Subject: Double-sided lapping and polishing machine

We supply shops that make silicon wafers and small optical blanks. They want a floor-standing machine that laps or polishes both faces of thin parts at once, and we plan to build 60 a year. Each should cost us no more than 30,000 euros to make.

The yardstick is the three-inch wafer, 76.2 mm across and 0.38 mm thick: at least 18 in a run, with thickness varying by less than 5 µm within each. The work should see a mean rubbing speed of at least 0.8 m/s, the same on both faces, and a load on the batch that can be set from a light touch up to at least 1,200 N. Customers already own the gauges and tooling for toothed carriers of 108 teeth, 12 diametral pitch, 20° pressure angle, 0.3 mm thick, so the machine must take these. They bend easily, and must come off without being lifted over any teeth.

The operator loads standing, with the work 900 to 1,150 mm above the floor and at least 250 mm free above it. His hands must be safe while the machine opens and closes, and nothing heavy may fall if air or power fails. Electrics follow EN 60204-1.

The slurry is alumina in water, pH 8 to 10, used again and again. It must never reach the drive's gears or bearings. The lapping surfaces should stand 4 mm of dressing before they are renewed.

The machine has to fit in 1,800 wide, 1,600 deep and 2,800 mm high with its doors shut, and weigh under 2,200 kg for upstairs floors. Customers have 400 V three-phase and compressed air at 5 to 6 bar.

Our works has lathes, mills, grinders, gear cutting, sheet metal, welding and painting. Foundries, forges, moulders, toolmakers, heat treaters and platers supply us regularly.

# The design

**What the carriers dictate**

A carrier of 108 teeth at 12 pitch has a pitch circle of 228.6 mm and is 232.8 over its teeth. It runs between a sun gear and a ring gear. With 97 teeth on the sun and 313 on the ring, the carriers orbit at a radius of 217. Five then stand 255 apart, centre to centre, and clear each other by 22; six would stand 217 apart and collide. Four pockets each give 20 wafers, while four carriers would give only 16.

The pockets lie 68 off the carrier's centre, so the wafers sweep radii from 111 to 323. Plates of 638 outside and 230 bore let them run 4 over both edges, and no unworn ridge is left.

**Equal rubbing on both faces**

If the carriers orbit at +20 rpm, the lower plate at +60 and the upper at −20, each face sees 40 rpm. At 217 radius that is 0.91 m/s.

For the torque I take friction of 0.6, for a wet polishing pad, and the greatest load of 1,420 N. Each plate then needs 1,420 × 0.6 × 0.217 = 185 N m.

**Four motions from three motors**

A motor on the beam could turn the upper plate, but it costs a fourth large gearbox and inverter, and puts a drive over the work. I drive both plates from one 4 kW motor instead. Its worm gearbox of 15:1 turns a countershaft at 96 rpm. Gears of 50:80 give the lower plate 60 rpm; a train of 25:64:120, with its idler, gives the upper 20 the other way. Referred to the lower plate the load is 185 + 185/3 = 247 N m, and the motor gives about 515 there (26.5 × 15 × 1.6 × 0.81), which leaves a margin of two for starting. The price is that the plates' speed ratio is fixed.

Sun and ring have 1.5 kW motors of their own, so that the operator can set spin and orbit separately.

The upper plate's drive comes up the middle. Three shafts are nested: the spindle of the lower plate on taper roller bearings, the sun shaft inside it, and innermost the drum shaft. It ends in a slotted drum, into which two latches on the upper plate drop as that comes down.

**A ring gear that sinks**

The ring's teeth stand 24 above the lapping face, and a 0.3 mm carrier lifted over them would bend. So the ring gear sinks 25, to 1 below the face, and the carriers slide off. Its full travel is 31, which follows the plate down through 5 of wear.

A sleeve with a 220 × 6 thread carries the ring, and a bronze nut turned by a small gear motor moves it. The thread rises only half a degree, so it holds without a brake. The ring's pinion is 65 wide and stays in mesh over the whole travel.

**Load by weight alone**

A cylinder that pressed down could give any load, but it could also crush a hand. The upper plate with its cage and rod weighs about 145 kg by estimate, which already gives 1,420 N. The air cylinder therefore only pulls up, and a proportional regulator sets how much of the weight it takes.

A bore of 100 with a 25 rod gives 736 N a bar, or 3,680 N at 5 bar. A bore of 80 would pull 2,270 N, and leave only 850 to break a wet plate loose. At 1.7 bar the plate sinks and lands with about 170 N.

The plate hangs in a self-aligning roller bearing, so that it lies flat on the work. Normally closed valves trap the air when power fails. With the plate up, a fork slides under the head of its rod.

**Carrying the plate from above**

A single column behind the base would leave the front open. With the same tube and a 600 arm, a pull of 4,400 N at 6 bar tilts the column's top by 4,400 × 600 × 800/EI = 0.0016 rad, nearly 1 mm at the rod. Two columns 1,290 apart with a box beam sag about 0.05 mm. The beam's stress is near 5 MPa with its holes and rear opening taken off; its depth gives room for the catch and a valve inside.

**A base that is welded**

The base's walls have about 2.8 m² of area. In 9.5 mm steel plate they weigh 210 kg; cast with 25 mm walls they would weigh 500, take nearly all the mass in hand, and need a very large pattern. At 60 a year I weld the base, stress-relieve it, and machine the deck's seats and gear centres in one set-up.

**Keeping grit above the gears**

All drive gears sit lower than a sloping stainless basin. Turning skirts overlap the collars below them, with V-rings and lip seals behind them in the wet centre. A pump feeds slurry to a trough on the cage, and 18 tubes lead it through the upper plate. It drains through a closed pipe to the tank behind the base, or by a valve to waste.

**Materials and how each family is made**

The lapping plates are ductile iron, cast, turned and lapped, with grooves 2 wide and 5 deep. The plate behind the upper one is nickel-plated steel: stainless would grow about half as much again with heat and bow the iron.

Spindle housing, plate support and ring bowl are sand-cast in grey iron, whose ribs and pockets would be slow to cut from solid. Shafts are C45, turned and ground on their seats. Drive gears are 42CrMo4, hobbed and nitrided, with the bores ground last. The sun gear's teeth are wire-cut and the ring gear's form-milled.

Brackets, beam, table and cabinet are cut from standard plate and sheet, then bent and welded; that asks for plain outlines and few bend radii. The trough is turned from PVC plate.

Motors, worm gearboxes, bearings, seals, cylinders, valves, pump, switchgear and feet are catalogue parts.

**Order of assembly**

The gear motors enter the welded base through its front hatch. The spindle, built on the bench in its housing, goes down into the deck. Countershafts, sun shaft, ring lift, basin, ring bowl and plate support follow, then the drum shaft from above. Table, lower plate and gears close the wet side. Cabinet, columns, beam and cylinder come next, then the cage with the upper plate, the pendant and the tank.

The three gearboxes on the floor are tightened down last, when their turning shafts have drawn them into line with the doweled bearings on the deck.

**Check against the brief**

- Batch: met, 20 wafers.
- Thickness variation: to be tested.
- Rubbing speed: met, 0.91 m/s on both faces.
- Load: met by estimate with a new plate, 1,420 N against 1,200. With the upper plate worn by 5 it is about 1,330, so friction in cylinder and standpipe may take only 130. That isn't shown yet: the hanging parts must be weighed and the friction measured before release. The light end is to be tested.
- Carriers: met. The ring ends 1 below a new face, and can end 2 below one worn by 5.
- Working height: met, 1,015. Free height: met, 306 over the ring gear and more over the track.
- Dressing: met, the grooves are 5 deep.
- Space: met. Height is 2,520 and depth about 1,400; width is about 1,590, or 1,635 with the pendant swung out.
- Mass: met by estimate, 1,900 kg without slurry.
- Supplies: met, 400 V and 5 to 6 bar.
- Hands and falling plate: not met, as the guard, the steel tube and the check valve named below are still missing; to be tested once they are in. Except in the last 4 above the work, the plate moves only while both hands hold their buttons.
- EN 60204-1 and sealing: to be tested.
- Cost: not costed. One motor for both plates, the welded base and catalogue drives serve it, but parts and working hours at 60 a year still have to be priced against the 30,000 euros before release.

Some weak spots remain, and only the last is acceptable. Two-hand control protects the operator but no bystander, and the plates run open while lapping. Before release, a guard must enclose plates and ring gear from table to beam, passing inside the pendant, which reaches over the table. It needs an interlocked door: while this is open, neither plates, gears nor lift may move. Its cost and the slower loading have to be worked out. If an air hose bursts, a throttle on the cylinder only slows the plate until a valve shuts. Before release, steel tube must replace the hose from the regulator to the cylinder, as neither of them moves. Its bends and joints on the way through beam and left column have to be worked out. A check valve at the regulator's inlet must also keep the cylinder's air in if the supply fails; it is longer than the fitting there, so its place and its hose have to be worked out. The switch that ends the two-hand stage must be reset when work thickness or plate wear changes. If that is forgotten, the plate can close on fingers with no hand on the buttons, and only the shut guard keeps them out. The gear lubricators need renewing twice a year.

design.py (build123d, millimetres) builds the pieces and their assembly, and ends with product, the parts list, where each made piece names the folder of its shop programs. Its other words: bodies: what moves as one, the first standing still; joins: how the copies of a body hold; joints: a tree, each at 0 in the pose drawn; stops: copies that meet at the end of a range; couples: gears, screws, belts and cables; followers: pushed along until they touch; order: each copy with the way it comes from, and how far; show: about six seconds of the product at work; pushed: stays until it is moved on; yearly: how many are made in a year; spec: the ratings, loads, sizes and flows of such a product; drives: what moves each axis; tools: tool points with their payload; harnesses: wires and cables with their ends, holds and runs, cut to length; fills: oil, gas, sand, potting or vacuum in a vessel, not drawn. Part 1 of 12:

FILE: design.py
"""Double-sided lapping and polishing machine, 9B size: four-way drive, three motors, air lift and ring lift."""

import math
from functools import partial

from build123d import *


# Stock sheet and plate
THIN, SHEET, STOUT = 1.52, 1.9, 3.04
PLATE_5, PLATE_6, PLATE_10, PLATE_13, PLATE_16, PLATE_19, PLATE_25, PLATE_32 = 4.76, 6.35, 9.53, 12.7, 15.88, 19.05, 25.4, 31.75

# Fits on the diameter, each at the middle of its tolerance band
JOURNAL_FIT = 0.015  # m5 under a bearing's inner ring
SEAT_FIT = 0.02  # M7 round its outer ring
RING_SLIP, LARGE_RING_SLIP = 0.02, 0.04  # g6 or G6, for a bearing ring that is clamped endwise or whose load stands still
SLIP_FIT = 0.025  # g6 in the H7 bore of a keyed hub
SHRINK_FIT = 0.035  # r6 in the H7 bore of the sun wheel, which goes on at 130 C
LARGE_JOURNAL_FIT, LARGE_SEAT_FIT = 0.035, 0.04  # n6 and N7, for bearings of 95 bore and more
PILOT_FIT, RING_PILOT_FIT = 0.11, 0.28  # a spigot in its recess: f7 in H8, and on the ring gear e8
BUSH_FIT = 0.05  # s6 round a plain bush
KEY_FIT = 0.02  # N9 across a keyseat
RELIEF_W, RELIEF_DEEP = 3, 0.3  # run-out for the grinding wheel at a shoulder
LEAD_IN = {32: (3, 4), 50: (3.5, 5), 70: (4, 6), 120: (5.5, 6), 125: (5.5, 6)}  # DIN 3760: the cone that leads a lip onto its land starts so much smaller, and is so long
SPOT_FACE = 1.5  # depth to which a seat is machined into rolled plate

# Base: a welded plate body with a floor, a spindle deck and a top plate
BASE_W, BASE_D, BASE_CORNER = 1100, 990, 100
BASE_Z, BASE_TOP = 105, 988
WALL, WALL_BEND = PLATE_10, 12
WELD_LAND, WELD_BEVEL = 2, 4.5  # the shells' butt seams are bevelled from inside
FLOOR_TOP = BASE_Z + PLATE_25
FLOOR_DRAINS, FLOOR_DRAIN_D = [(-200, 430), (480, -20)], 25  # open, so that a leak shows under the machine and never rises to the cable ways
DECK_TOP = 600
DECK_Z = DECK_TOP - PLATE_32
DECK_WAYS, DECK_WAY_D = [(-480, -130), (480, -250), (300, 420)], 70  # for hoses and cables
DECK_WINDOWS = [(-280, -385, 200, 140), (280, -385, 200, 140), (-420, 40, 140, 200), (405, 40, 170, 200)]  # the motors' warm air rises here, and the drain falls through the last: x, y, width, depth
WELL_D, LIFTING_EYES = 860, (900, 780)  # opening and four M20 holes in the top plate
BASE_WAY_D, ARM_WAY_D, DRAIN_WAY_D, OPENING_R, WINDOW_R = 70, 44, 40, 15, 30  # holes for cables, arm and drain; corners of hatches and windows
FEET = [(x, y) for y in (-445, 445) for x in (-454, 454)]
FOOT_D, FOOT_H, FOOT_THREAD, FOOT_LONG = 102, 38, 20, 160
HATCH_W, HATCH_H, HATCH_Z, HATCH_LAP = 596, 680, 526, 26
HATCH_SCREWS = [(x, z) for x in (-287, 0, 287) for z in (-329, 0, 329) if x or z]
HATCH_SENSOR_X, HATCH_SENSOR_Z, HATCH_SENSOR_GAP = (HATCH_W - HATCH_LAP) / 2, 780, 1  # a fail-safe sensor looks at the lap of each hatch
LOUVRE_L, LOUVRE_W, LOUVRE_H, LOUVRE_PITCH = 88, 13, 8, 30
LOUVRE_X, LOUVRE_TOP, LOUVRE_ROWS = 118, 183, 15
PULL_W, PULL_H, PULL_Z, PULL_RIM = 112, 40, 271, 5
BLANKING_SCREWS = [(x, z) for x in (-349, 103) for z in (910, 960)]

# Column brackets, columns and beam
BRACKET_W, BRACKET_X, BRACKET_TOP = 200, 744, 1002
BRACKET_KNEE, BRACKET_TOE, BRACKET_BEND, BRACKET_BACK_L = 655, 365, 10, 181.5
PAD_T = 23  # faced from 25.4 plate after welding
COLUMN_X, COLUMN_D, COLUMN_WALL = 645, 120.65, 12.7
COLUMN_FLANGE_D, COLUMN_FLANGE_T, COLUMN_BOLT_R, COLUMN_WAY_D, COLUMN_SEAT, COLUMN_BOLT_SUNK = 180, 22, 75, 80, 4, 12
DOWEL_R, DOWEL_D, DOWEL_L, DOWEL_OUT = 62, 10, 30, 10  # two in each pad keep the beam over the spindle
BEAM_Z, BEAM_H, BEAM_W, BEAM_END, BEAM_END_H = 1800, 150, 200, 747, 97
BEAM_SHOULDER, BEAM_CORNER, BEAM_BOX, BEAM_PAD_T = 577, 34.93, 545, 29
BEAM_TOP, BEAM_INSIDE, BEAM_FLOOR = BEAM_Z + BEAM_H, BEAM_W - 2 * PLATE_13, BEAM_Z + PLATE_16
BEAM_BEND, ROD_WAY_D, COLLAR_WAY_D, FEED_WAY_D = 20, 56, 60, 20  # holes for the hanger rod, the cylinder's collar and the slurry's standpipe
BEAM_HATCH_W, BEAM_HATCH_H, BEAM_COVER = 700, 104, (730, 142)  # in the rear wall
BEAM_COVER_SCREWS = [(x, z) for x in (-340, 0, 340) for z in (-62, 62)]
BADGE_W, BADGE_H, BADGE_X, BADGE_Z, BADGE_R, BADGE_RIM, BADGE_SUNK = 242, 78, -457, 1909, 20, 7, 1
BEACON_X, BEACON_D, BEACON_POLE, BEACON_BASE, BEACON_LENS, BEACON_THREAD = -445, 46, 90, 64, 76, 20
BEACON_VENTS, BEACON_VENT_ANGLE, BEACON_CAP = (17, 22, 27), -45, 6
PLUG_AT, PLUG_HOLE, BUNG_BARB = (380, -52), 50, 1
GROMMETS, GROMMET_HOLE = [(-166, 28), (-144, 0), (-264, 0)], 16
HOSE_D, CATCH_HOSE_D, COIL_CABLE_D, CLIP_PITCH = 8, 6, 5, 10
SLURRY_HOSE_D, SLURRY_WAY_D, SLURRY_IN, SLURRY_OUT = 15, 25, (-400, 480), (-630, 1875)  # the hose enters the base's rear wall and leaves the beam's

# Table
TABLE_W, TABLE_D, TABLE_CORNER, TABLE_RIM_H, TABLE_BEND = 1132, 1030, 75, 43, 20
TABLE_NOTCH, TABLE_NOTCH_Y = 18, 106
TABLE_HOLE, COLLAR_Z, COLLAR_H = 756, 958, 42
SCUPPERS, SCUPPER_ARC, SCUPPER_Z = (120, 194), 8, BASE_TOP + PLATE_5 - COLLAR_Z  # rinsing water leaves the table over the basin's high side, and flushes it both ways: angles
SCREW_SEALS = {6: (6.7, 10, 1), 10: (10.7, 16, 1.5)}  # bonded seals under the heads of screws whose holes lead from wet to dry
TABLE_SCREWS = [(sx * x, sy * y) for x, y in ((465, 200), (300, 440)) for sx in (-1, 1) for sy in (-1, 1)]

# Plates, carriers, sun and ring: 12 diametral pitch, 20 degrees
LAP_Z = 1015
LAP_D, LAP_BORE, LOWER_T, UPPER_T = 638, 230, 40, 30  # the track lies evenly about the carriers' orbit, and the work runs 4 over each edge
GROOVE_PITCH, GROOVE_W, GROOVE_DEEP = 50, 2, 5
PLATE_EYES, PLATE_EYE, PLATE_PLUG_SUNK, PIN_LEAD_IN = 7 * GROOVE_PITCH, 12, 8, 22  # four threads for eye bolts where grooves cross; the mouth of the pins' holes
LAP_MODULE, CARRIER_TEETH, SUN_TEETH = 25.4 / 12, 108, 97
RING_TEETH = SUN_TEETH + 2 * CARRIER_TEETH
ORBIT_R = LAP_MODULE * (SUN_TEETH + CARRIER_TEETH) / 2
CARRIERS, CARRIER_T, POCKETS, POCKET_R, POCKET_PLAY, SLURRY_HOLE_R, SLURRY_HOLE_D = 5, 0.3, 4, 68, 0.6, 86, 20
WAFER_D, WAFER_T, WAFER_FLAT, MONITOR_D = 76.2, 0.38, 22.2, 25.4  # SEMI M1 three-inch wafer
RING_D, RING_TOP, RING_H, RING_BAND, RING_PILOT, RING_BOLT_R, RING_BOLTS = 740, 1039, 34, 15, 696, 357, 12
RING_DROP, RING_OVERRUN, RING_SHIM_T = 25, 1, PLATE_5
RING_STROKE = RING_DROP + GROOVE_DEEP + RING_OVERRUN  # from stop to stop: the drop between the two sensors follows the plate down as it wears
SUN_Z, SUN_TOP, SUN_BORE, SUN_BOLT_R, SUN_BOLT_SUNK = 1002, 1076, 150, 86, 16
DRUM_D, DRUM_Z, DRUM_TOP, DRUM_NECK_D, DRUM_NECK_H = 172, 1079, 1266, 150, 17
DRUM_SLOTS, DRUM_SLOT_W, DRUM_SLOT_DEEP, DRUM_FLARE, DRUM_CROWN = 4, 20, 12, 5, 12
DRUM_SEAT, DRUM_CAP, DRUM_WELL_D = 1093, 1155, 60  # the shaft ends low enough for the drum to come off under the raised plate

# Spindle: housing, three nested shafts and the ring bowl on its lift sleeve
HOUSING_Z, HOUSING_TOP, HOUSING_D, HOUSING_PILOT, HOUSING_CORE = 547, 895, 180, 200, 136
HOUSING_FLANGE_D, HOUSING_FLANGE_Z, HOUSING_FLANGE_TOP, HOUSING_BOLT_R, HOUSING_BOLTS = 370, DECK_TOP - SPOT_FACE, 630, 165, 8
TAPER, LOWER_TAPER = (100, 150, 32), (95, 145, 32)  # 32020 and 32019: the upper cone passes freely over the lower journal
TAPER_LOWER_Z, TAPER_UPPER_Z = 560, 846
DAM_Z, DAM_TOP, DAM_BORE = 815, 827, 103  # keeps the grease at the upper bearing
GREASE_Z, GREASE_WAY_D, RISER_R, RISER_TOP, THRUST_GROOVE_R = 615, 5, 82.5, 837, 128
GREASE_ANGLES = {"upper bearing": -60, "lower bearing": -52, "lift nut": -36, "lift sleeve": -29}
SLIDE_GROOVES_Z, SLIDE_GROOVE_W, SLIDE_GROOVE_DEEP = (690, 745, 845), 4, 1.5  # round the column, where the sleeve always covers them and its slots never come
RISERS = {"upper bearing": RISER_TOP + 4, "lift sleeve": SLIDE_GROOVES_Z[-1] + 4}  # height at which each passage in the wall ends
NIPPLE_SEAT, RISER_D, CROSS_HOLE_D, GUIDE_SEAT = (12, 1), 4, 3, (17, 2)
CROSS_HOLES = [("upper bearing", RISER_TOP, 24), *(("lift sleeve", z, HOUSING_D / 2 - RISER_R) for z in SLIDE_GROOVES_Z)]  # height and depth: the sleeve's end in their riser
SPINDLE_Z, SPINDLE_TOP, SPINDLE_BORE, SPINDLE_FLANGE_D, SPINDLE_FLANGE_T, SPINDLE_BOLT_R, SPINDLE_THREAD_L = 480, 925, 66, 170, 25, 72, 24
SPINDLE_BOLTS, JACKS, SUPPORT_DOWELS = 6, 3, 3
SUPPORT_TOP, SUPPORT_D, SUPPORT_WEB, SUPPORT_RIBS, SUPPORT_RIB, SUPPORT_POCKET = LAP_Z - LOWER_T, 630, 20, 12, 16, (176, 294)
DRIVE_PINS, DRIVE_PIN_R, DRIVE_PIN_D, DRIVE_PIN_L, DRIVE_PIN_HOLE = 3, 225, 16, 40, 22
SUPPORT_BORE, SUPPORT_COLLAR_H, SUPPORT_PILOT_H = 86, 8, 8
SEAL_COLLAR_D, SEAL_COLLAR_GAP = 104, 2  # support and sun hub each have a collar, with a lip seal flush in it and a V-ring round it
V_RING_T, V_RING_BODY, V_RING_FITTED, LIP_PRESS = 6, 6.8, 9, 0.3  # V-100 A
GUTTER_D, GUTTER_DEEP, CHANNEL_W, CHANNEL_ANGLES = 236, 10, 20, range(30, 360, 60)
SUN_SHAFT_D, SUN_SHAFT_BORE, SUN_SEAT_D, SUN_SHAFT_Z, SUN_SHAFT_TOP = 60, 42, 58, 437, 1033
SUN_CLIP_TOP, SUN_CLIP_ROOM, SUN_GRUB_Z, SUN_GRUB, SUN_GRUB_L, SUN_GRUB_SUNK = 443, 78, 1011, 10, 20, 23  # a circlip backs the shrunk wheel; the hub slides on its key, and a set screw holds it
SUN_WHEEL_TOP, SUN_HUB_Z, SUN_HUB_SEAT, SUN_HUB_D = 478, 972, 989, 198
SUN_HUB_ROOF, SUN_HUB_RECESS = SUPPORT_TOP + SUPPORT_COLLAR_H + SEAL_COLLAR_GAP, 74
SUN_SKIRT_BORE, DRUM_SKIRT_BORE = 188, 126  # the labyrinths over support and sun hub
SUN_LOWER_BEARING_Z, DRUM_LOWER_BEARING_Z, DRUM_UPPER_BEARING_Z, CLIP_LAND = 486, 419, 1040, 7
NEEDLE, RACE_LEAD_IN = (SUN_SHAFT_D, 72, 25), (59.2, 2)  # NK 60/25, without an inner ring: its needles run on the hardened sun shaft
RACE_TOP = SUN_LOWER_BEARING_Z + NEEDLE[2] + 4
DRUM_SHAFT_D, DRUM_TAIL_D, DRUM_HUB_Z, DRUM_SPACER_D, DRUM_COLLAR = 40, 35, 368, 45, (46, 5)
DRUM_SHAFT_Z = DRUM_HUB_Z + 1
END_SCREW, END_HOLE, END_WASHER_D, END_WASHER_T, SPRING_WASHER_T = 12, 28, 56, 8, 2.5  # on the shafts' ends
SEALS = {"Spindle": (120, 150, 12), "Lower wheel": (125, 150, 12), "Sun shaft": (70, 90, 10), "Sun race": (*NEEDLE[:2], 4), "Drum shaft": (50, 72, 8), "Hanger rod": (32, 47, 7)}  # DIN 3760, by what they run on
SUN_SEAL_TOP, DRUM_SEAL_TOP = SUN_HUB_ROOF - SEAL_COLLAR_GAP, DRUM_SEAT - SEAL_COLLAR_GAP
SUN_SEAL_Z, DRUM_SEAL_Z = SUN_SEAL_TOP - SEALS["Sun shaft"][2], DRUM_SEAL_TOP - SEALS["Drum shaft"][2]
BOWL_Z, BOWL_HUB_D, BOWL_BOLT_R, BOWL_BOLTS, BOWL_SPAN, BOWL_FLOOR, BOWL_FLOOR_TOP, BOWL_COLLAR_TOP = 765, 300, 138, 6, 76, 112, 125, 173
BOWL_D, BOWL_RIM_D, BOWL_COLLAR_BORE, BOWL_DRAIN_R, BOWL_DRAIN_D, BOWL_DRAINS = 724, 732, 280, 295, 90, 8
BOWL_H, BOWL_RIM_H, BOWL_RIM_SLOPE, BOWL_PILOT_H, BOWL_INSIDE = RING_TOP - RING_BAND - RING_SHIM_T - BOWL_Z, 26, 10, 20, 700
SLEEVE_Z, SLEEVE_TOP, SLEEVE_D, SLEEVE_NECK_D, SLEEVE_PLAY, GUIDE_Z, GUIDE_SLOT = HOUSING_FLANGE_TOP + RING_STROKE, 885, 200, 211, 0.1, 800, 16.2
LIFT_THREAD, LIFT_PITCH, LIFT_THREAD_L = 220, 6, 69
WIPER = (HOUSING_D, 188, 5)
NUT_H, NUT_THREAD_Z, NUT_NECK_D, NUT_FOOT_D, NUT_FOOT_H, NUT_NIPPLE_Z = 65, 12, 256, 290, 10, 27
KEEPER_R, KEEPER_W, KEEPER_H, KEEPER_HEEL, KEEPER_LIP, KEEPER_ANGLES = 166, 30, 20, 14, 10, (45, 135, 315)
BASIN_Z, BASIN_IN, BASIN_OUT, BASIN_POST_R, BASIN_TOP, BASIN_DAM_TOP = 789, 200, 385, 410, 975, 843
BASIN_FALL, BASIN_LUG_Z, BASIN_LUG, BASIN_PORT_D, BASIN_PORT_Z = 3, 825, (56, 36), 50, 842  # its floor falls 40 toward the drain; behind each hatch a port takes a brush or hose
DRAIN_R, DRAIN_ANGLE, DRAIN_D, DRAIN_WALL, DRAIN_Z, STRAINER_D = 361, 14, 38.1, 1.5, 645, 88
DRAIN_HOSE_D, DRAIN_HOSE_BORE, DRAIN_LAP, DRAIN_GAP = 46, 38, 30, 4  # a short hose joins the drain to the outlet pipe
OUTFALL_Z, OUTFALL_KNEE, OUTFALL_SLOPE, OUTFALL_BEND, OUTFALL_FLANGE, OUTFALL_BOLTS = 445, 420, 10, 76.2, (64, 108), 80  # the pipe leaves by the rear wall: no slurry is open in the base
DIVERTER_Y, DIVERTER_W, DIVERTER_BALL, DIVERTER_BORE, DIVERTER_PORT, DIVERTER_SOCKET, DIVERTER_TAIL = 585, 68, 56, 32, 62, 22, 110  # sends it to the tank, or rinsing water to waste

# Inductive sensors: one counts five screw heads on the main pinion, eight to a turn of the lower plate; two see the flag on the lift sleeve
SENSOR_D, SENSOR_L, SENSOR_THREAD, FLUSH_THREAD, SENSOR_NUT, SENSOR_GAP, SENSOR_STANDS, SENSOR_SOCKET = 12, 60, (5, 42), (1, 42), 4, 2, 13, 6
TARGETS, TARGET_R, TARGET_SCREW = 5, 72, 12
FLAG_ROOT, FLAG_TIP, FLAG_Z, FLAG_W, FLAG_TAB, FLAG_SCREWS = 104, 200, 731.5, 30, 18, [(y, 754) for y in (-7, 7)]
SENSORS_Z = (FLAG_Z + 1.5, FLAG_Z - FLAG_TAB - RING_DROP + 1.5)  # ring up, ring down, as set for a new plate
STAND_R, STAND_W, STAND_H, STAND_FOOT, STAND_SCREWS = FLAG_TIP + SENSOR_GAP + SENSOR_STANDS, 40, 152, 34, [(23, y) for y in (-10, 10)]
DECK_TIES = [(-340, -140, -70), (-215, -280, -30), (0, -335, 0), (215, -280, 15), (385, -245, 0)]  # cable tie mounts: x, y, the cable's direction
WALL_TIES_Z, TIE_SCREW, TIE_H = (480, 300), 13, 6

# Gearing under and over the deck
MAIN_MODULE, MODULE, FACE = 4, 3, 30
LOWER_WHEEL, MAIN_PINION = 80, 50
DRUM_WHEEL, IDLER, DRUM_PINION = 120, 64, 25
SUN_WHEEL, SUN_PINION = 96, 64
RING_WHEEL, RING_PINION = 112, 48
LIFT_WHEEL, LIFT_PINION = 100, 50
LOWER_WHEEL_Z, SUN_WHEEL_Z, DRUM_WHEEL_Z, RING_WHEEL_Z, RING_PINION_Z, LIFT_PINION_Z = 505, 440, 380, 739, 706, 640
MAIN_FACE, PINION_LAP, SPACER_D, SPACER_L, WEB_HOLES, WEB_HOLE, RING_WHEEL_BORE = 40, 2, 60, 91, 6, 50, 252
HUBS = {"Sun wheel": 110, "Drum wheel": 64, "Idler": 70, "Drum pinion": 62, "Sun pinion": 70, "Lift pinion": 36}
HUB_ROOT = 2.5  # fillet between a hub and its wheel
WEBS = {"Lower wheel": (150, 280), "Sun wheel": (120, 256), "Drum wheel": (90, 326)}  # from hub to rim
IDLER_LIP_D, IDLER_LIP_H, STUD_SHOULDER_D, STUD_BODY_D, RING_SHAFT_D = 46, 4, 32, 52, 46
STUD_FLANGE_D, STUD_FLANGE_T, STUD_BOLT_R, STUD_ROOT = 98, 16, 38, 3  # four M12 keep the flange shut to 2000 N m; jammed plates put 1450 on it
BACKLASH, ROOT_ROUND = 0.07, 0.1  # shares of the module: each tooth is thinned by one, and its root is rounded as high as the other
RING_PINION_BORE, LIFT_PINION_BORE, LIFT_BUSH, STUD_D, STUD_NECK_D, STUD_THREAD_L, SHAFT_WAY_D = 35, 16, (25, 32, 25), 25, 22.7, 12, 56
PINION_THREAD, PINION_NECK_D, PINION_THREAD_L = 30, 27.7, 13
MAIN_AT, SUN_AT, RING_AT, LIFT_AT = (-240, 100), (240, 0), (0, -240), (-135, -180)
MAIN_RATIO, SIDE_RATIO, LIFT_RATIO, LIFT_BOX_TURN = 15, 20, 50, 225
MAIN_RPM, SIDE_RPM, LIFT_RPM = 1440, 1420, 1350
FLANGE_UNIT_Z = DECK_TOP - SPOT_FACE
COUNTER_Z, COUNTER_TOP, COUNTER_D, COLLAR_D, JOURNAL_D, JOURNAL_Z = 183, 655, 42, 50, 40, FLANGE_UNIT_Z + 2
COLLAR_GAP = 2  # the gearboxes set the height of the main and sun countershafts, so their collars stand clear under the flange bearings
SUN_PINION_PLAY = 0.3  # the end screw draws the sun countershaft's own shoulder onto the gearbox; pinion and spacer lie free under the collar
FLANGE_UNIT_BOLTS = 144  # UCFL208
UNIT_DOWELS, UNIT_DOWEL_D = [(53, 17), (-53, -17)], 8  # they hold each centre distance within 0.1, and so the backlash within 0.08
UNIT_SEAT = [(108.5, 0, 17.5), (0, 59.5, 52), (-108.5, 0, 17.5), (0, -59.5, 52)]  # faced into the deck
MUFF_Z, MUFF_D, MUFF_L, MUFF_GAP, MUFF_GRUB, MUFF_GRUB_L = 308, 65, 112, 16, 8, 8  # the ring's countershaft parts here, so that its gearbox comes out by the hatch
BASE_HOLE, BASE_WASHER = 18, (13, 35, 5)  # each gearbox can shift 3 every way; DIN 6340
LUBRICATOR_D, LUBRICATOR_L, LUBRICATOR_NOSE, BRUSH_W, BRUSH_H, BRUSH_L = 52, 62, 15, 25, 28, 25
GREASER_R, GREASER_W, GREASER_H, GREASER_FOOT, GREASER_SCREWS = 230, 50, 188, 45, [(30, y) for y in (-13, 13)]
RAIL, RAIL_L, RAIL_HOLES = 38.1, 160, 110
MOUNT_Z = FLOOR_TOP + RAIL
MOUNT_TOP = MOUNT_Z + PLATE_16
LIFT_SPACER_D, LIFT_SPACER_BORE, LIFT_SPACER_H, LIFT_BOLT_SUNK, LIFT_GRUB_Z = 90, 30, 45, 10, 10
# Worm gearboxes: centre distance, foot and top from the output axis, length, width, hub length, bore, side face, spigot, side holes and thread, motor face, rails
WORM_110 = dict(centres=110, foot=127.5, top=167.5, long=252.5, wide=144, hub=155, bore=42, side=74, spigot=130, circle=165, thread=10, reach=160, rails=(-150, 190))
WORM_075 = dict(centres=75, foot=86, top=119, long=172, wide=112, hub=120, bore=28, side=57, spigot=95, circle=115, thread=8, reach=112.5, rails=(-110, 142))
WORM_040 = dict(centres=40, foot=50, top=71.5, long=100, wide=71, hub=78, bore=18, side=36.5, spigot=60, circle=75, thread=6, reach=70)
# IEC motors: flange and its thickness, bolt circle, hole, bolt (or stud, and how far it stands out), spigot, neck, shaft with its length, key and thread, size over the fins, length, terminal box height and width, cable gland
IEC_112 = dict(flange=250, thick=13, circle=215, hole=15, bolt=12, bolt_l=30, spigot=180, spigot_h=4, neck=180, shaft=28, end=60, key=50, tap=10, fins=220, long=332, box_top=164, box=112, gland=25)
IEC_90 = dict(flange=200, thick=11, circle=165, hole=12, bolt=10, bolt_l=25, spigot=130, spigot_h=3.5, neck=137, shaft=24, end=50, key=40, tap=8, fins=174, long=283, box_top=134, box=98, gland=20)
IEC_63 = dict(flange=140, thick=9, circle=115, hole=10, bolt=8, bolt_l=30, stud=19, spigot=95, spigot_h=3, neck=92, shaft=11, end=23, key=16, tap=4, fins=122, long=190, box_top=104, box=80, gland=16)

# Upper plate and cage, drawn raised
UPPER_Z = 1345
LIFT_STROKE = UPPER_Z - LAP_Z - WAFER_T
BACKING_D, BACKING_T, BACKING_BORE, BACKING_BOLT_R, BACKING_BOLT_SUNK = 535, 21, 216, 235, 10
BACKING_TOP = UPPER_Z + UPPER_T + BACKING_T
SPIGOT_H, GUIDE_PILOT = 4, 228  # centre the upper plate, the guide ring and the hanger on the cage
POSTS, POST_R, POST_D, POST_ANGLE = 6, 197, 20.64, 40
POST_STUD_L, POST_RELIEF, POST_NECK_D, POST_HOLE, POST_FLATS, POST_FLATS_Z = 16, 3, 9.4, 24, 18, (7, 21)
SPIDER_D, SPIDER_Z, SPIDER_TOP = 420, 1600, 1615
TROUGH_D, TROUGH_Z, TROUGH_H, TROUGH_FLOOR, TROUGH_LIP, TROUGH_OUTLET_R = 495, 1594, 41, 8, 6, 226
TROUGH_WALL, TROUGH_LIP_BORE, TROUGH_SLEEVE_D, SLEEVE_COLLAR = 5, 368, 14, (20, 2)
OUTLET_THREAD, OUTLET_HEAD, OUTLET_HOLE, OUTLET_RUN_OUT = 12, 16, 12.2, 1.5
FEEDS = {"Outer": (252, POST_ANGLE), "Middle": (205, POST_ANGLE + 20), "Inner": (156, POST_ANGLE + 40)}  # radius and first angle of six slurry holes
GROOVE_TURN = 12  # of the upper plate's holes against its grooves: each slurry hole cuts right across a groove or keeps 2 of iron beside it
TUBE_D, TUBE_BORE, TAIL_HEX, TAIL_L, TAIL_ROOT = 14, 10, 6, 32, 20
TAIL_D, TAIL_BORE, TAIL_WAIST, TAIL_BARBS = TUBE_BORE + 0.8, 6.5, 9.6, (6, 13, 20)  # barbs from the tip; the trough's nut passes over them
GUIDE_RING_D, GUIDE_RING_H, GUIDE_FLANGE_D, GUIDE_FLANGE_T, GUIDE_BOLT_R = 238, 74, 290, 8, 132
LATCH_R, LATCH_Z, LATCH_W, LATCH_H, LATCH_L, LATCH_BLOCK_W, LATCH_BOLTS = 132, 1455, 19.05, 24, 55, 84, 44
LATCH_BLOCK_T, LATCH_CROWN, LATCH_PIN, LATCH_PIN_L, LATCH_FORK, LATCH_WAY = 22, 15, 10, 80, LATCH_W + 0.45, LATCH_W + 1
HANGER_D, HANGER_TOP = 197, 1723
HANGER_FLANGE_D, HANGER_FLANGE_T, HANGER_BOLT_R, HANGER_BOLTS, HANGER_PILOT = 244, 10, 110, 6, 188
HANGER_ROOM = (176, 14, 140)  # mouth, its height, bore: the drum's crown rises into it as the plates wear
HANGER_BEARING_Z, HANGER_SHOULDER_D = 1690, 44
RETAINER_D, RETAINER_T, RETAINER_BOLT_R, RETAINER_CUP, RETAINER_WELL = 98, 6, 40, (60, 28), (46, 20)  # cup and well: diameter, depth
HANGER_ROD_D, HANGER_ROD_Z, HANGER_HEAD_Z, HANGER_HEAD_TOP = 32, 1675, 1845, 1905  # head
HANGER_HEAD_D, HANGER_HOLE, HANGER_FLATS, HANGER_FLATS_H = 50, 36, 46, 20

# Lift cylinder, safety catch and slurry feed
CYLINDER_FLANGE, CYLINDER_BOLTS, CYLINDER_COLLAR = (200, 140, 16), (156, 100), 55
CYLINDER_Z, CYLINDER_TOP, CYLINDER_W, CYLINDER_CAP, TIE_RODS, TIE_ROD_THREAD = BEAM_TOP + CYLINDER_FLANGE[2], 2520, 108, 36, 89, 16  # ISO 15552, bore 100
PORT_LOW, PORT_HIGH = CYLINDER_Z + CYLINDER_CAP / 2, CYLINDER_TOP - CYLINDER_CAP / 2
REEDS_Z, REED_WAY, REED_WAY_D = (2160, 2464), (62, 30), 10  # the piston passes the lower switch 26 before the plate lands, and rests at the upper one
BARREL_D, REED_ANGLE, REED_BODY = 105, 24, (7, 12, 24)  # each switch lies on the barrel, beside the tie rod that holds it
LANDING_Z, LANDING_ANGLE = 2133, 90 - REED_ANGLE  # a third switch behind the barrel is slid until it closes 4 before the plate meets the work
HOLD_VALVE, HOLD_COIL_H, HOLD_VALVE_X, HOLD_VALVE_HOLES = (54, 32, 22), 31, -185, [(22, 11), (-22, -11)]  # in the beam, in line with the lock valve
CATCH_STROKE, CATCH_W, CATCH_H, CATCH_TAIL, CATCH_AXIS, CATCH_WALL = 50, 70, 25, 88, 15, 162
CATCH_WAY_H = CATCH_H + 0.3
CATCH_TIP, CATCH_THROAT, CATCH_NOSE, CATCH_PORTS = 22, HANGER_ROD_D + 4, 22, (10, 106)  # the fork's reach past the rod and its slot; its cylinder's thread and ports
CATCH_GUIDE_X, CATCH_GUIDE_W, CATCH_GUIDE_H = 40, 110, 34
CATCH_BOLTS = [(x, y) for x in (55, 130) for y in (-45, 45)]
FEED_X, FEED_Y, FEED_Z, FEED_TURN, VALVE_Z, TEE_Z, NOZZLE_X = -26, -223, 1786, 3.5, 1750, 1688, 45  # the feed passes beside the hanger rod, and rides on it
FEED_BLOCK_X, FEED_BLOCK_D, FEED_BLOCK_T, FEED_PASSAGE, FEED_GRUB, FEED_GRUB_L = (-40, 28), 164, 22, 12, 8, 8
FEED_BORE, FEED_PIPE_D, FEED_THREAD_L, FEED_TAPER_END, FEED_SCREWED_IN = 8, 17.46, 11, 18, 10
STANDPIPE_Y, STANDPIPE_D, STANDPIPE_WALL, STANDPIPE_SEAT, STANDPIPE_TOP = 68, 15.875, 2, 4, 2370  # slides through the beam behind the cylinder, and keeps the feed from turning; its elbow always stays over the cylinder's head
STANDPIPE_BUSH, STANDPIPE_SOCKET, STANDPIPE_ELBOW, FEED_TAIL_REACH = (16, 20, 15), 16, (12, 22), 32  # the elbow's middle over the pipe's end, and its face from there
STANDPIPE_NUT = 25.4  # across the flats of a compression nut for 5/8 tube
TANK_AT, TANK_W, TANK_D, TANK_H, PUMP_X, PUMP_BOLT_R = (270, 660), 270, 260, 175, -58, 57.5  # on a shelf behind the base
SHELF_Z, SHELF_W, SHELF_D, SHELF_H, SHELF_SCREWS = 108, 310, 315, 72, [(x, 54) for x in (-125, 0, 125)]
PUMP_SOCKET, PUMP_SOCKET_THREAD, PUMP_SOCKET_ENDS, COUPLING_L = (420, 380), 20, (-14, 16), 30  # the pump's lead and hose unplug
PUMP_ENTRY, PUMP_OUTLET, PUMP_HOLE = (42, 62, 115), (0, 70, 28), 100  # its cable gland, its port, and the hole that it hangs in
TANK_BEND, TANK_FLANGE, TANK_SCREWS = 6, 22, (220, 284)
TANK_STOP, TANK_STOP_L, TANK_PLAY = 12.7, 80, 3  # four bars keep the strainer under the valve
BYPASS_L, BYPASS_DROP, BYPASS_SOCKET = 36, 24, 12  # the tee on the pump's port
STIRRER_D, STIRRER_WALL, STIRRER_Z, STIRRER_REACH, STIRRER_BEND = 9.525, 1.2, 12, 80, 25  # its jet sweeps the tank's floor
G18, G14, G38, G12 = (9.73, 0.907), (13.16, 1.337), (16.66, 1.337), (20.96, 1.814)  # ISO 228 pipe threads, sealed and locked with anaerobic sealant

# Pendant
ARM_X, ARM_Y, ARM_Z, ARM_TOP, ARM_D, ARM_WALL, ARM_BEND, ARM_BOLTS = 672, -310, 888, 1173, 42.4, 3.6, 64, 80
ARM_INSIDE, STOP_SCREW, SOCKET_D, SOCKET_WALL, SOCKET_BORE = 16, 10, 60.33, 12.7, ARM_D + 0.2
STOP_SLOT = STOP_SCREW + 0.4
ARM_FLANGE, FRICTION_Z, PENDANT_WAY_D, PENDANT_LIPS = (64, 108), 12, 34, (22, 17)
PENDANT_W, PENDANT_H, PENDANT_DEEP, PENDANT_LEAN, PENDANT_YAW = 400, 218, 118, 33.5, -58
PENDANT_Z, PENDANT_FRONT, SOCKET_Z, SWIVEL_STOP_Z, SWIVEL = 1111, -183, 1130, 1157, (-12, 58)
PANEL_H, PANEL_T, PANEL_FROM = 250, STOUT, 10
PANEL_SCREWS = [(x, v) for x in (-190, 0, 190) for v in (7, 240)]
WELD_NUT, WELD_NUT_HOLE = (4, 3.5, 9), 6  # DIN 929 behind the shell's lips: thread, height, flats
SCREEN_W, SCREEN_H, SCREEN_AT, TOUCH_CLAMPS = 188, 146, (-81, 144), 120
SCREEN_CUT, BUTTON_HOLE = (176, 134), 22.3
GLASS, GLASS_Z, GLASS_BED = (172, 102, 1.5), 2.5, 1  # behind the bezel
KEY_COLUMNS, KEY_ROWS, LOW_ROW = (54, 96, 138), (200, 151, 102, 50), 45
HAND_BUTTONS = [(KEY_COLUMNS[2], KEY_ROWS[1]), (-125, LOW_ROW)]  # the two-hand control: 284 apart, ISO 13851
GREEN_BUTTONS = HAND_BUTTONS + [(KEY_COLUMNS[c], KEY_ROWS[r]) for r, c in ((0, 0), (1, 0), (2, 0), (2, 1), (2, 2), (3, 1))]
RED_BUTTONS = [(x, KEY_ROWS[0]) for x in KEY_COLUMNS[1:]]
BUTTONS = GREEN_BUTTONS + RED_BUTTONS
SELECTORS = [(-80, LOW_ROW), (-36, LOW_ROW), (KEY_COLUMNS[0], KEY_ROWS[3])]
STOP_AT = (146, KEY_ROWS[3])
PENDANT_STUD, PANEL_STUD = (-70, 190), (180, 110)  # earth studs: one on the shell's back, and a pair that faces each other on back and panel
PENDANT_ROOM = PENDANT_DEEP * math.cos(math.radians(PENDANT_LEAN)) - SHEET

# Electrical cabinet
CABINET_Z, CABINET_H, CABINET_W, CABINET_DEEP, CABINET_LIP = 158, 642, 780, 244, 30
CABINET_TOP, CABINET_X = CABINET_Z + CABINET_H, BASE_W / 2 + CABINET_DEEP
CABINET_BOLTS = [(y, z) for y in (-345, 345) for z in (45, 597)]
CABINET_WAY_Z, CABINET_WAY_D, SIGNAL_WAY_Y, BRACKET_WAY_Z = 200, 63.5, -250, 760  # motor cables pass at y = 0, apart from the signals
ROOF_ENTRIES = {"beam": (-6, 11.5), "reed": (14, 6.5)}  # place across the roof's sealed entry, and size of the bundle
DOOR_GAP, DOOR_FOLD, DOOR_SWING, HINGE_SPAN, LOCK_Y, LOCK_L = 3, 18, 203, 400, -328, 25
DOOR_W, DOOR_H = CABINET_W - 2 * (CABINET_LIP + DOOR_GAP), CABINET_H - 2 * (CABINET_LIP + DOOR_GAP)
DOOR_NOTCH, LOCK_HOLE, DOOR_LOUVRES = 5, (13.8, 16.3), [(x, 80 + k * LOUVRE_PITCH) for x in (-275, -165, -55, 55, 165) for k in range(6)]
DOOR_FILTER, DOOR_FILTER_AT, FILTER_RIM = (556, 190, 10), (-55, 155), 10  # behind the louvres
DOOR_LAP, GASKET_W, GASKET_T, GASKET_SHUT = 12, 12, PLATE_6, 4.4  # the edges of the door's folds squeeze the foam by 30 %
STOP_X = CABINET_X - SHEET - DOOR_FOLD - GASKET_SHUT
GEAR_Z, GEAR_PLATE, GEAR_POSTS, GEAR_POST_L = 495, (684, 510), (660, 470), 15
INVERTER_4KW, INVERTER_1KW5, INVERTER_D, INVERTER_SINK, INVERTER_LUGS = (87, 157, 73), (72, 142, 60), 158, 55, 25  # width, height, holes across
INVERTER_ROW = 124  # they have a bay of their own, with 20 between them and 100 of free air above and below
INVERTER_FANS = {"Main": 50, "Sun": 40, "Ring": 40}  # one over each heat sink
CABINET_HOLES = CABINET_BOLTS + [(y, GEAR_Z - CABINET_Z + z) for y in (-GEAR_POSTS[0] / 2, GEAR_POSTS[0] / 2) for z in (-GEAR_POSTS[1] / 2, GEAR_POSTS[1] / 2)]
ROW_X, ROW_L, SHORT_ROW_X, SHORT_ROW_L, RISER_L = -15, 610, 122.5, 336, 458
ROWS = [(SHORT_ROW_X, SHORT_ROW_L), (SHORT_ROW_X, SHORT_ROW_L), (ROW_X, ROW_L)]  # from above: two beside the inverters, one across the whole plate
RAIL_ROWS, DUCT_ROWS = (125, -60, -222), (214, 34, -152)
RAIL_H, RAIL_GRIP, END_STOP, DUCT_W, DUCT_H, DUCT_PITCH, DUCT_SLOT = 7.5, 5.5, 5, 30, 60, 25, 14
TERMINAL, TERMINAL_W, NARROW_W, WIDE_ROWS = (47.7, 42, 33.4, 31.5), 6.2, 5, 1  # the 24 V rows have the narrow terminals
PLC_WAY = 5.5  # a controller has a way for so much of its width
BRIDGE_SHAFTS, BRIDGE_PIN, BRIDGE_PIN_L = {"F24V": 3, "0V": -3}, 2.4, 16  # each terminal has a shaft for either net's plug-in bridge
BOARD, BOARD_AT, BOARD_POST_L, BOARD_HOLES = (150, 70, 1.6), (-165, -82), 20, [(x, y) for x in (-70, 0, 70) for y in (-30, 30)]
VALVE_RELAYS = {"CATCH": 3, "LOCK": 5}  # watts of what each switches
RELAYS = {**VALVE_RELAYS, "RED": 1, "YELLOW": 1, "GREEN": 1}
MAINS_D, STUD_SEAT, RING_LUG_T, LOOP_Z, FEED_LOOM_Z = 13, 2, 1.6, 212, 505
BARS_AT, BAR_W, BAR_SPAN, BAR_POST_L = [(-330, -65), (22, 4)], 20, 260, 130  # two cable bars stand in front of the switchgear
BAR_HOLES = (26, 122, 165, 220)
BAR_CLIPS = {"main": (0, 0, 10), "sun": (0, 1, 8.5), "ring": (0, 3, 8.5), "reed": (1, 1, 6.5), "beam": (1, 2, 11.5), "mains": (1, 3, MAINS_D)}  # bar, hole, cable size
CLIP_BAND, CLIP_W, CLIP_SCREW = 0.8, 12, 7  # of a P-clip; its screw stands that far from the cable
# The inverters lose 130 + 60 + 60 W and the rest 40 W; two fans blow some 75 m3/h out through the door's filter and louvres, which leaves 12 K warmer.
# The fans blow in below the inverters, and these blow up toward the louvres: they draw air some 2 K over the room's, and bear 50 C.
FANS_AT, FAN_CUT, ISOLATOR_AT, GLAND_AT, GLAND_HOLE = [(150, 160), (150, 315)], 124, (165, 520), (150, 45), 25.3  # in the rear wall

# Air set behind the rear hatch
AIR_PANEL_Y, AIR_PANEL_W, AIR_PANEL_H, AIR_FOOT, AIR_FOOT_BOLT, AIR_PANEL_BOLTS = 388, 500, 160, 30, 20, (-110, 135)
SERVICE_AT, SERVICE_HOLES = (-185, 112), [(0, -24), (0, 24)]
VALVE_AT, VALVE_HOLES = (-50, 100), [(-11, -13), (11, -13)]
BREATHER_AT, BREATHER_STUD = (50, 60), 14
REGULATOR_AT, REGULATOR_HOLES = (195, 26), [(-34, 40), (34, 40)]
AIR_INLET = (360, 712)

# Standard parts
CLEAR = {3: 3.4, 4: 4.5, 5: 5.5, 6: 6.6, 8: 9, 10: 11, 12: 13.5}
CAP_HEAD = {4: (7, 3), 5: (8.5, 4), 6: (10, 5), 8: (13, 6), 10: (16, 8), 12: (18, 10)}  # ISO 4762: head, key
COUNTERBORE = {d: head + 2 for d, (head, _) in CAP_HEAD.items()}
SUNK = {d: d + 1 for d in CAP_HEAD}  # depth of the counterbore
COUNTERSINK = {d: 2.24 * d for d in CLEAR}  # ISO 10642
BUTTON_HEAD = {3: (5.7, 1.65, 2), 4: (7.6, 2.2, 2.5), 5: (9.5, 2.75, 3), 6: (10.5, 3.3, 4), 8: (14, 4.4, 5), 10: (17.5, 5.5, 6)}  # ISO 7380: head, height, key
HEXAGON = {8: (13, 5.3), 10: (16, 6.4), 12: (18, 7.5), 14: (21, 8.8), 20: (30, 12.5), 24: (36, 15)}  # ISO 4017: flats, head
KEYS = {11: (4, 4, 2.5), 16: (5, 5, 3), 18: (6, 6, 3.5), 24: (8, 7, 4), 28: (8, 7, 4), 35: (10, 8, 5), 40: (12, 8, 5), 42: (12, 8, 5), 58: (12, 8, 5), 95: (20, 12, 7.5)}  # DIN 6885; smaller in the two hollow shafts
KEYWAY_PLAY = 0.3  # over the key's back
BEARINGS = {"6008": (40, 68, 15), "6012": (60, 95, 18), "6205": (25, 52, 15), "6207": (35, 72, 17), "61840": (200, 250, 24)}
BORE_CLIPS = {52: (55, 2, 4.7, 6.7), 68: (71, 2.5, 6.1, 7.8)}  # DIN 472: groove, thickness, back, lugs
SHAFT_CLIPS = {58: (55, 2, 5.6, 7.3), 60: (57, 2, 5.8, 7.4), 200: (195, 4, 14, 14.2)}  # DIN 471
CLIP_PLAY = 0.15
LOCK_NUTS = {25: (1.5, 38, 32, 12, 5, 57), 30: (1.5, 45, 40, 12, 5, 80), 95: (2, 125, 113, 22, 10, 840)}  # pitch, outside, face, height, slot, grams
UP, DOWN, LEFT, RIGHT, FRONT, BACK = (0, 0, 1), (0, 0, -1), (-1, 0, 0), (1, 0, 0), (0, -1, 0), (0, 1, 0)
ON, UNDER = (Align.CENTER, Align.CENTER, Align.MIN), (Align.CENTER, Align.CENTER, Align.MAX)


# ---------------------------------------------------------------- sketches and features


def polar(r, angle):
    return r * math.cos(math.radians(angle)), r * math.sin(math.radians(angle))


def bearing_of(a, b=(0, 0)):
    """The direction in degrees from b to a."""
    return math.degrees(math.atan2(a[1] - b[1], a[0] - b[0]))


def circle_of(r, count, start=0, z=0, centre=(0, 0)):
    return [(centre[0] + x, centre[1] + y, z) for x, y in (polar(r, start + 360 * k / count) for k in range(count))]


def square_of(r, z=0, centre=(0, 0)):
    """Four places on the diagonals."""
    return circle_of(r, 4, 45, z, centre)


def corners(w, d, z=0):
    return [(sx * w / 2, sy * d / 2, z) for sx in (-1, 1) for sy in (-1, 1)]


def outline(points):
    """A face through (x, y) or (x, y, corner radius), looking along +z."""
    runs = []
    for before, point, after in zip([points[-1], *points], points, [*points[1:], points[0]]):
        p = Vector(*point[:2])
        if len(point) < 3:
            runs.append([p])
            continue
        a, b = (Vector(*before[:2]) - p).normalized(), (Vector(*after[:2]) - p).normalized()
        half = math.acos(a.dot(b)) / 2
        leg = point[2] / math.tan(half)
        runs.append([p + a * leg, p + (a + b).normalized() * (point[2] / math.sin(half) - point[2]), p + b * leg])
    edges = []
    for run, following in zip(runs, [*runs[1:], runs[0]]):
        if len(run) == 3:
            edges.append(Edge.make_three_point_arc(*run))
        if (following[0] - run[-1]).length > 1e-6:
            edges.append(Edge.make_line(run[-1], following[0]))
    face = Face(Wire(edges))
    return face if face.normal_at().Z > 0 else -face


def strip_sides(points, t, r):
    """Both faces of a bent sheet that lies to the left of the line through points; r is the inside radius."""
    p = [Vector(*q) for q in points]
    normals = [Vector(a.Y - b.Y, b.X - a.X).normalized() for a, b in zip(p, p[1:])]
    near, far = [], []
    for k, q in enumerate(p):
        a, b = normals[max(k - 1, 0)], normals[min(k, len(normals) - 1)]
        across, turn = q + (a + b) * (t / (1 + a.dot(b))), a.cross(b).Z
        radii = ((), ()) if abs(turn) < 1e-9 else ((r + t,), (r,)) if turn > 0 else ((r,), (r + t,))
        near.append((q.X, q.Y, *radii[0]))
        far.append((across.X, across.Y, *radii[1]))
    return near, far


def strip(points, t, r):
    near, far = strip_sides(points, t, r)
    return outline(near + far[::-1])


def section(*points):
    """Half the section of a round piece, through (diameter, z) or (diameter, z, corner radius)."""
    return Plane.XZ * outline([(p[0] / 2, *p[1:]) for p in points])


def stepped(bore, start, *steps, edge=1, mouth=0):
    """The section of a shaft with chamfered ends: steps of (diameter, height reached) or, for a cone, (diameter, height, diameter there); the height start becomes z = 0."""
    points, z = [], 0
    for d, top, *cone in steps:
        points += [p for p in ((d, z), (cone[0] if cone else d, top - start)) if p not in points]
        z = top - start
    low, high = points[0][0], points[-1][0]
    inside = [(bore + 2 * mouth, z), (bore, z - mouth), (bore, mouth), (bore + 2 * mouth, 0)] if mouth else [(bore, z), (bore, 0)]
    return section((low - 2 * edge, 0), (low, edge), *points[1:-1], (high, z - edge), (high - 2 * edge, z), *inside)


def under_shoulder(d, top):
    """The steps of a ground seat and the relief in which it ends."""
    return (d, top - RELIEF_W), (round(d) - 2 * RELIEF_DEEP, top)


def over_shoulder(d, shoulder, top):
    return (round(d) - 2 * RELIEF_DEEP, shoulder + RELIEF_W), (d, top)


def land_from_below(d, start, top):
    """The steps of a seal's land with its lead-in at the lower end."""
    less, long = LEAD_IN[d]
    return (d - less, start + long, d), (d, top)


def land_from_above(d, top):
    less, long = LEAD_IN[d]
    return (d, top - long), (d, top, d - less)


def hollow(*points):
    """Bores the piece along its axis, through (diameter, z)."""
    revolve(section((0, points[0][1]), *points, (0, points[-1][1])), Axis.Z, mode=Mode.SUBTRACT)


def clip_groove(d, face, side):
    """The points of a circlip's groove in a bearing seat, from the bearing's face outward to that side."""
    groove, thick = BORE_CLIPS[d][:2]
    far = face + side * (thick + CLIP_PLAY)
    return [(d - SEAT_FIT, face), (groove, face), (groove, far), (d - SEAT_FIT, far)]


def clipped_seat(d, face, shoulder):
    """The points of a bearing seat that opens downward, from its mouth past the circlip to the shoulder."""
    mouth = face - CLIP_LAND
    return [(d + 2, mouth), (d - SEAT_FIT, mouth + 1), *clip_groove(d, face, -1)[::-1], (d - SEAT_FIT, shoulder)]


def disc(d, bore=0, z=0):
    return Pos(0, 0, z) * Face(Wire.make_circle(d / 2), [Wire.make_circle(bore / 2)] if bore else [])

def oblong(w, h, r=0, at=(0, 0, 0)):
    return Pos(*at) * outline([(x * w / 2, y * h / 2, r)[: 3 if r else 2] for x, y in ((1, -1), (1, 1), (-1, 1), (-1, -1))])


def hexagon(flats, z=0):
    return Pos(0, 0, z) * outline([polar(flats / math.sqrt(3), 60 * k) for k in range(6)])


def teeth(module, count, z=0, inside=False):
    """Involute teeth of 20 degrees with rounded roots and one tooth on +x; inside: the room in a ring gear, with one gap on +x."""
    pressure, pitch, rounding = math.radians(20), module * count / 2, ROOT_ROUND * module
    base, backlash = pitch * math.cos(pressure), module * (-BACKLASH if inside else BACKLASH)
    inner, outer = pitch - module * (1 if inside else 1.25), pitch + module * (1.25 if inside else 1)
    flank = (inner, pitch, outer - rounding) if inside else (inner + rounding, pitch, outer)

    def half(r):
        roll = math.acos(min(1, base / r))
        return math.degrees((math.pi * module / 2 - backlash) / (2 * pitch) + math.tan(pressure) - pressure - math.tan(roll) + roll)

    edges, step = [], 360 / count
    for k in range(count):
        rise, fall, following = ([polar(r, n * step + side * half(r)) for r in flank] for n, side in ((k, -1), (k, 1), (k + 1, -1)))
        arcs = rise, (rise[2], polar(outer, k * step), fall[2]), fall[::-1], (fall[0], polar(inner, (k + 0.5) * step), following[0])
        edges += [Edge.make_three_point_arc(*points) for points in arcs]
    return Pos(0, 0, z) * Face(Wire(edges))


def facing(point, way):
    """The place whose +z points against way: a screw placed so goes in along way."""
    return Plane(Vector(*point), z_dir=-Vector(*way)).location


def boss(places, d, long, way=UP, mode=Mode.ADD):
    with Locations(*[facing(p, way) for p in places]):
        Cylinder(d / 2, long, align=UNDER, mode=mode)


def drill(places, d, depth, way=DOWN):
    boss(places, d, depth, way, Mode.SUBTRACT)


def counterbore(places, screw, depth, way=DOWN, sunk=None):
    with Locations(*[facing(p, way) for p in places]):
        CounterBoreHole(CLEAR[screw] / 2, COUNTERBORE[screw] / 2, sunk or SUNK[screw], depth)


def countersink(places, screw, depth, way=DOWN):
    drill(places, CLEAR[screw], depth, way)
    with Locations(*[facing(p, way) for p in places]):
        Cone(0, COUNTERSINK[screw] / 2, COUNTERSINK[screw] / 2, align=UNDER, mode=Mode.SUBTRACT)


def keyway_reach(bore):
    _, high, sunk = KEYS[bore]
    return bore / 2 + high - sunk + KEYWAY_PLAY


def keyway(bore, z0, z1, turn=0):
    extrude(Rot(0, 0, turn) * oblong(keyway_reach(bore), KEYS[bore][0], at=(keyway_reach(bore) / 2, 0, z0)), z1 - z0, mode=Mode.SUBTRACT)


def keyseat_outline(d, middle, long):
    wide = KEYS[d][0] - KEY_FIT
    return oblong(wide, long, wide / 2, (0, middle))


def keyseat(d, middle, long, turn=0):
    _, high, sunk = KEYS[d]
    extrude(Rot(0, 0, turn) * (Plane.YZ.offset(d / 2 - sunk) * keyseat_outline(d, middle, long)), high, mode=Mode.SUBTRACT)


def inward(angle):
    return (*polar(-1, angle), 0)


def grease_port(r, angle, z, to):
    """A spot face and an M8 x 1 thread for a nipple at the radius r, and the passage inward to the radius to."""
    for d, depth in (NIPPLE_SEAT, (8, 10), (GREASE_WAY_D, r - to)):
        drill([(*polar(r, angle), z)], d, depth, inward(angle))


def louvres(places, t):
    """Hoods pressed up from a sheet that lies from z = 0 to t; they open toward -y."""
    with Locations(*places):
        for z, mode in ((t, Mode.ADD), (0, Mode.SUBTRACT)):
            with Locations(Location((0, 0, z), (90, 0, 0))):
                Wedge(LOUVRE_L, LOUVRE_H, LOUVRE_W, LOUVRE_H, LOUVRE_W, LOUVRE_L - LOUVRE_H, LOUVRE_W, align=(Align.CENTER, Align.MIN, Align.CENTER), mode=mode)


# ---------------------------------------------------------------- places that follow from the gearing


def in_mesh(at, count, mate_at, mate_count, mate_turn):
    """The turn of a gear whose gaps meet the teeth of its mate."""
    line = bearing_of(at, mate_at)
    return line + 180 + 180 / count + (line - mate_turn) * mate_count / count


IDLER_OUT, IDLER_OFF, MAIN_OUT = MODULE * (DRUM_WHEEL + IDLER) / 2, MODULE * (DRUM_PINION + IDLER) / 2, math.hypot(*MAIN_AT)
IDLER_AT = polar(IDLER_OUT, bearing_of(MAIN_AT) - math.degrees(math.acos((MAIN_OUT**2 + IDLER_OUT**2 - IDLER_OFF**2) / (2 * MAIN_OUT * IDLER_OUT))))
MAIN_TURN = in_mesh(MAIN_AT, MAIN_PINION, (0, 0), LOWER_WHEEL, 0)
SUN_TURN = in_mesh(SUN_AT, SUN_PINION, (0, 0), SUN_WHEEL, 0)
RING_TURN = in_mesh(RING_AT, RING_PINION, (0, 0), RING_WHEEL, 0) + 90  # twelve teeth on, so that the muff's screws face the hatch
LIFT_TURN = in_mesh(LIFT_AT, LIFT_PINION, (0, 0), LIFT_WHEEL, 0)
IDLER_TURN = in_mesh(IDLER_AT, IDLER, MAIN_AT, DRUM_PINION, MAIN_TURN)
DRUM_TURN = -96.5 + (in_mesh((0, 0), DRUM_WHEEL, IDLER_AT, IDLER, IDLER_TURN) + 96.5) % (360 / DRUM_WHEEL)
MAIN_HUB_TOP = MOUNT_TOP + WORM_110["side"] + WORM_110["hub"] / 2
SIDE_HUB_TOP = MOUNT_TOP + WORM_075["side"] + WORM_075["hub"] / 2
LIFT_AXIS_Z = DECK_Z - LIFT_SPACER_H - WORM_040["side"]
LIFT_BOX_HOLES = [p[:2] for p in circle_of(WORM_040["circle"] / 2, 4, LIFT_BOX_TURN + 45, centre=LIFT_AT)]
FLANGE_UNITS_AT = [Pos(*at) * Rot(0, 0, bearing_of(at) + 90) for at in (MAIN_AT, SUN_AT, RING_AT)]
FLANGE_UNIT_HOLES, UNIT_DOWEL_HOLES = ([tuple((at * Pos(*p)).position)[:2] for at in FLANGE_UNITS_AT for p in holes] for holes in (circle_of(FLANGE_UNIT_BOLTS / 2, 2), UNIT_DOWELS))
UNIT_SEATS = [[(*tuple((at * Pos(x, y)).position)[:2], r) for x, y, r in UNIT_SEAT] for at in FLANGE_UNITS_AT]
COUNTER_AT = polar(MAIN_OUT + TARGET_R, bearing_of(MAIN_AT))
DRAIN_AT = polar(DRAIN_R, DRAIN_ANGLE)
OUTFALL_SCREWS = [(DRAIN_AT[0], OUTFALL_Z + s * OUTFALL_BOLTS / 2) for s in (-1, 1)]
DECK_MOUNTS = [Pos(x, y, DECK_TOP) * Rot(0, 0, turn) for x, y, turn in DECK_TIES]
WALL_MOUNTS = [Plane((BASE_W / 2 - WALL, SIGNAL_WAY_Y, z), DOWN, LEFT).location for z in WALL_TIES_Z]
# A grease brush on each train, by the gear that it wipes: bracket, height on this, reach to the teeth
DRUM_BRUSH_REACH = GREASER_R - MODULE * (DRUM_WHEEL / 2 + 1)
GREASERS = [Plane((0, GREASER_R, DECK_Z), BACK, DOWN).location, Plane((0, RING_AT[1] - MODULE * (RING_PINION / 2 + 1) - DRUM_BRUSH_REACH, DECK_TOP), FRONT, UP).location]
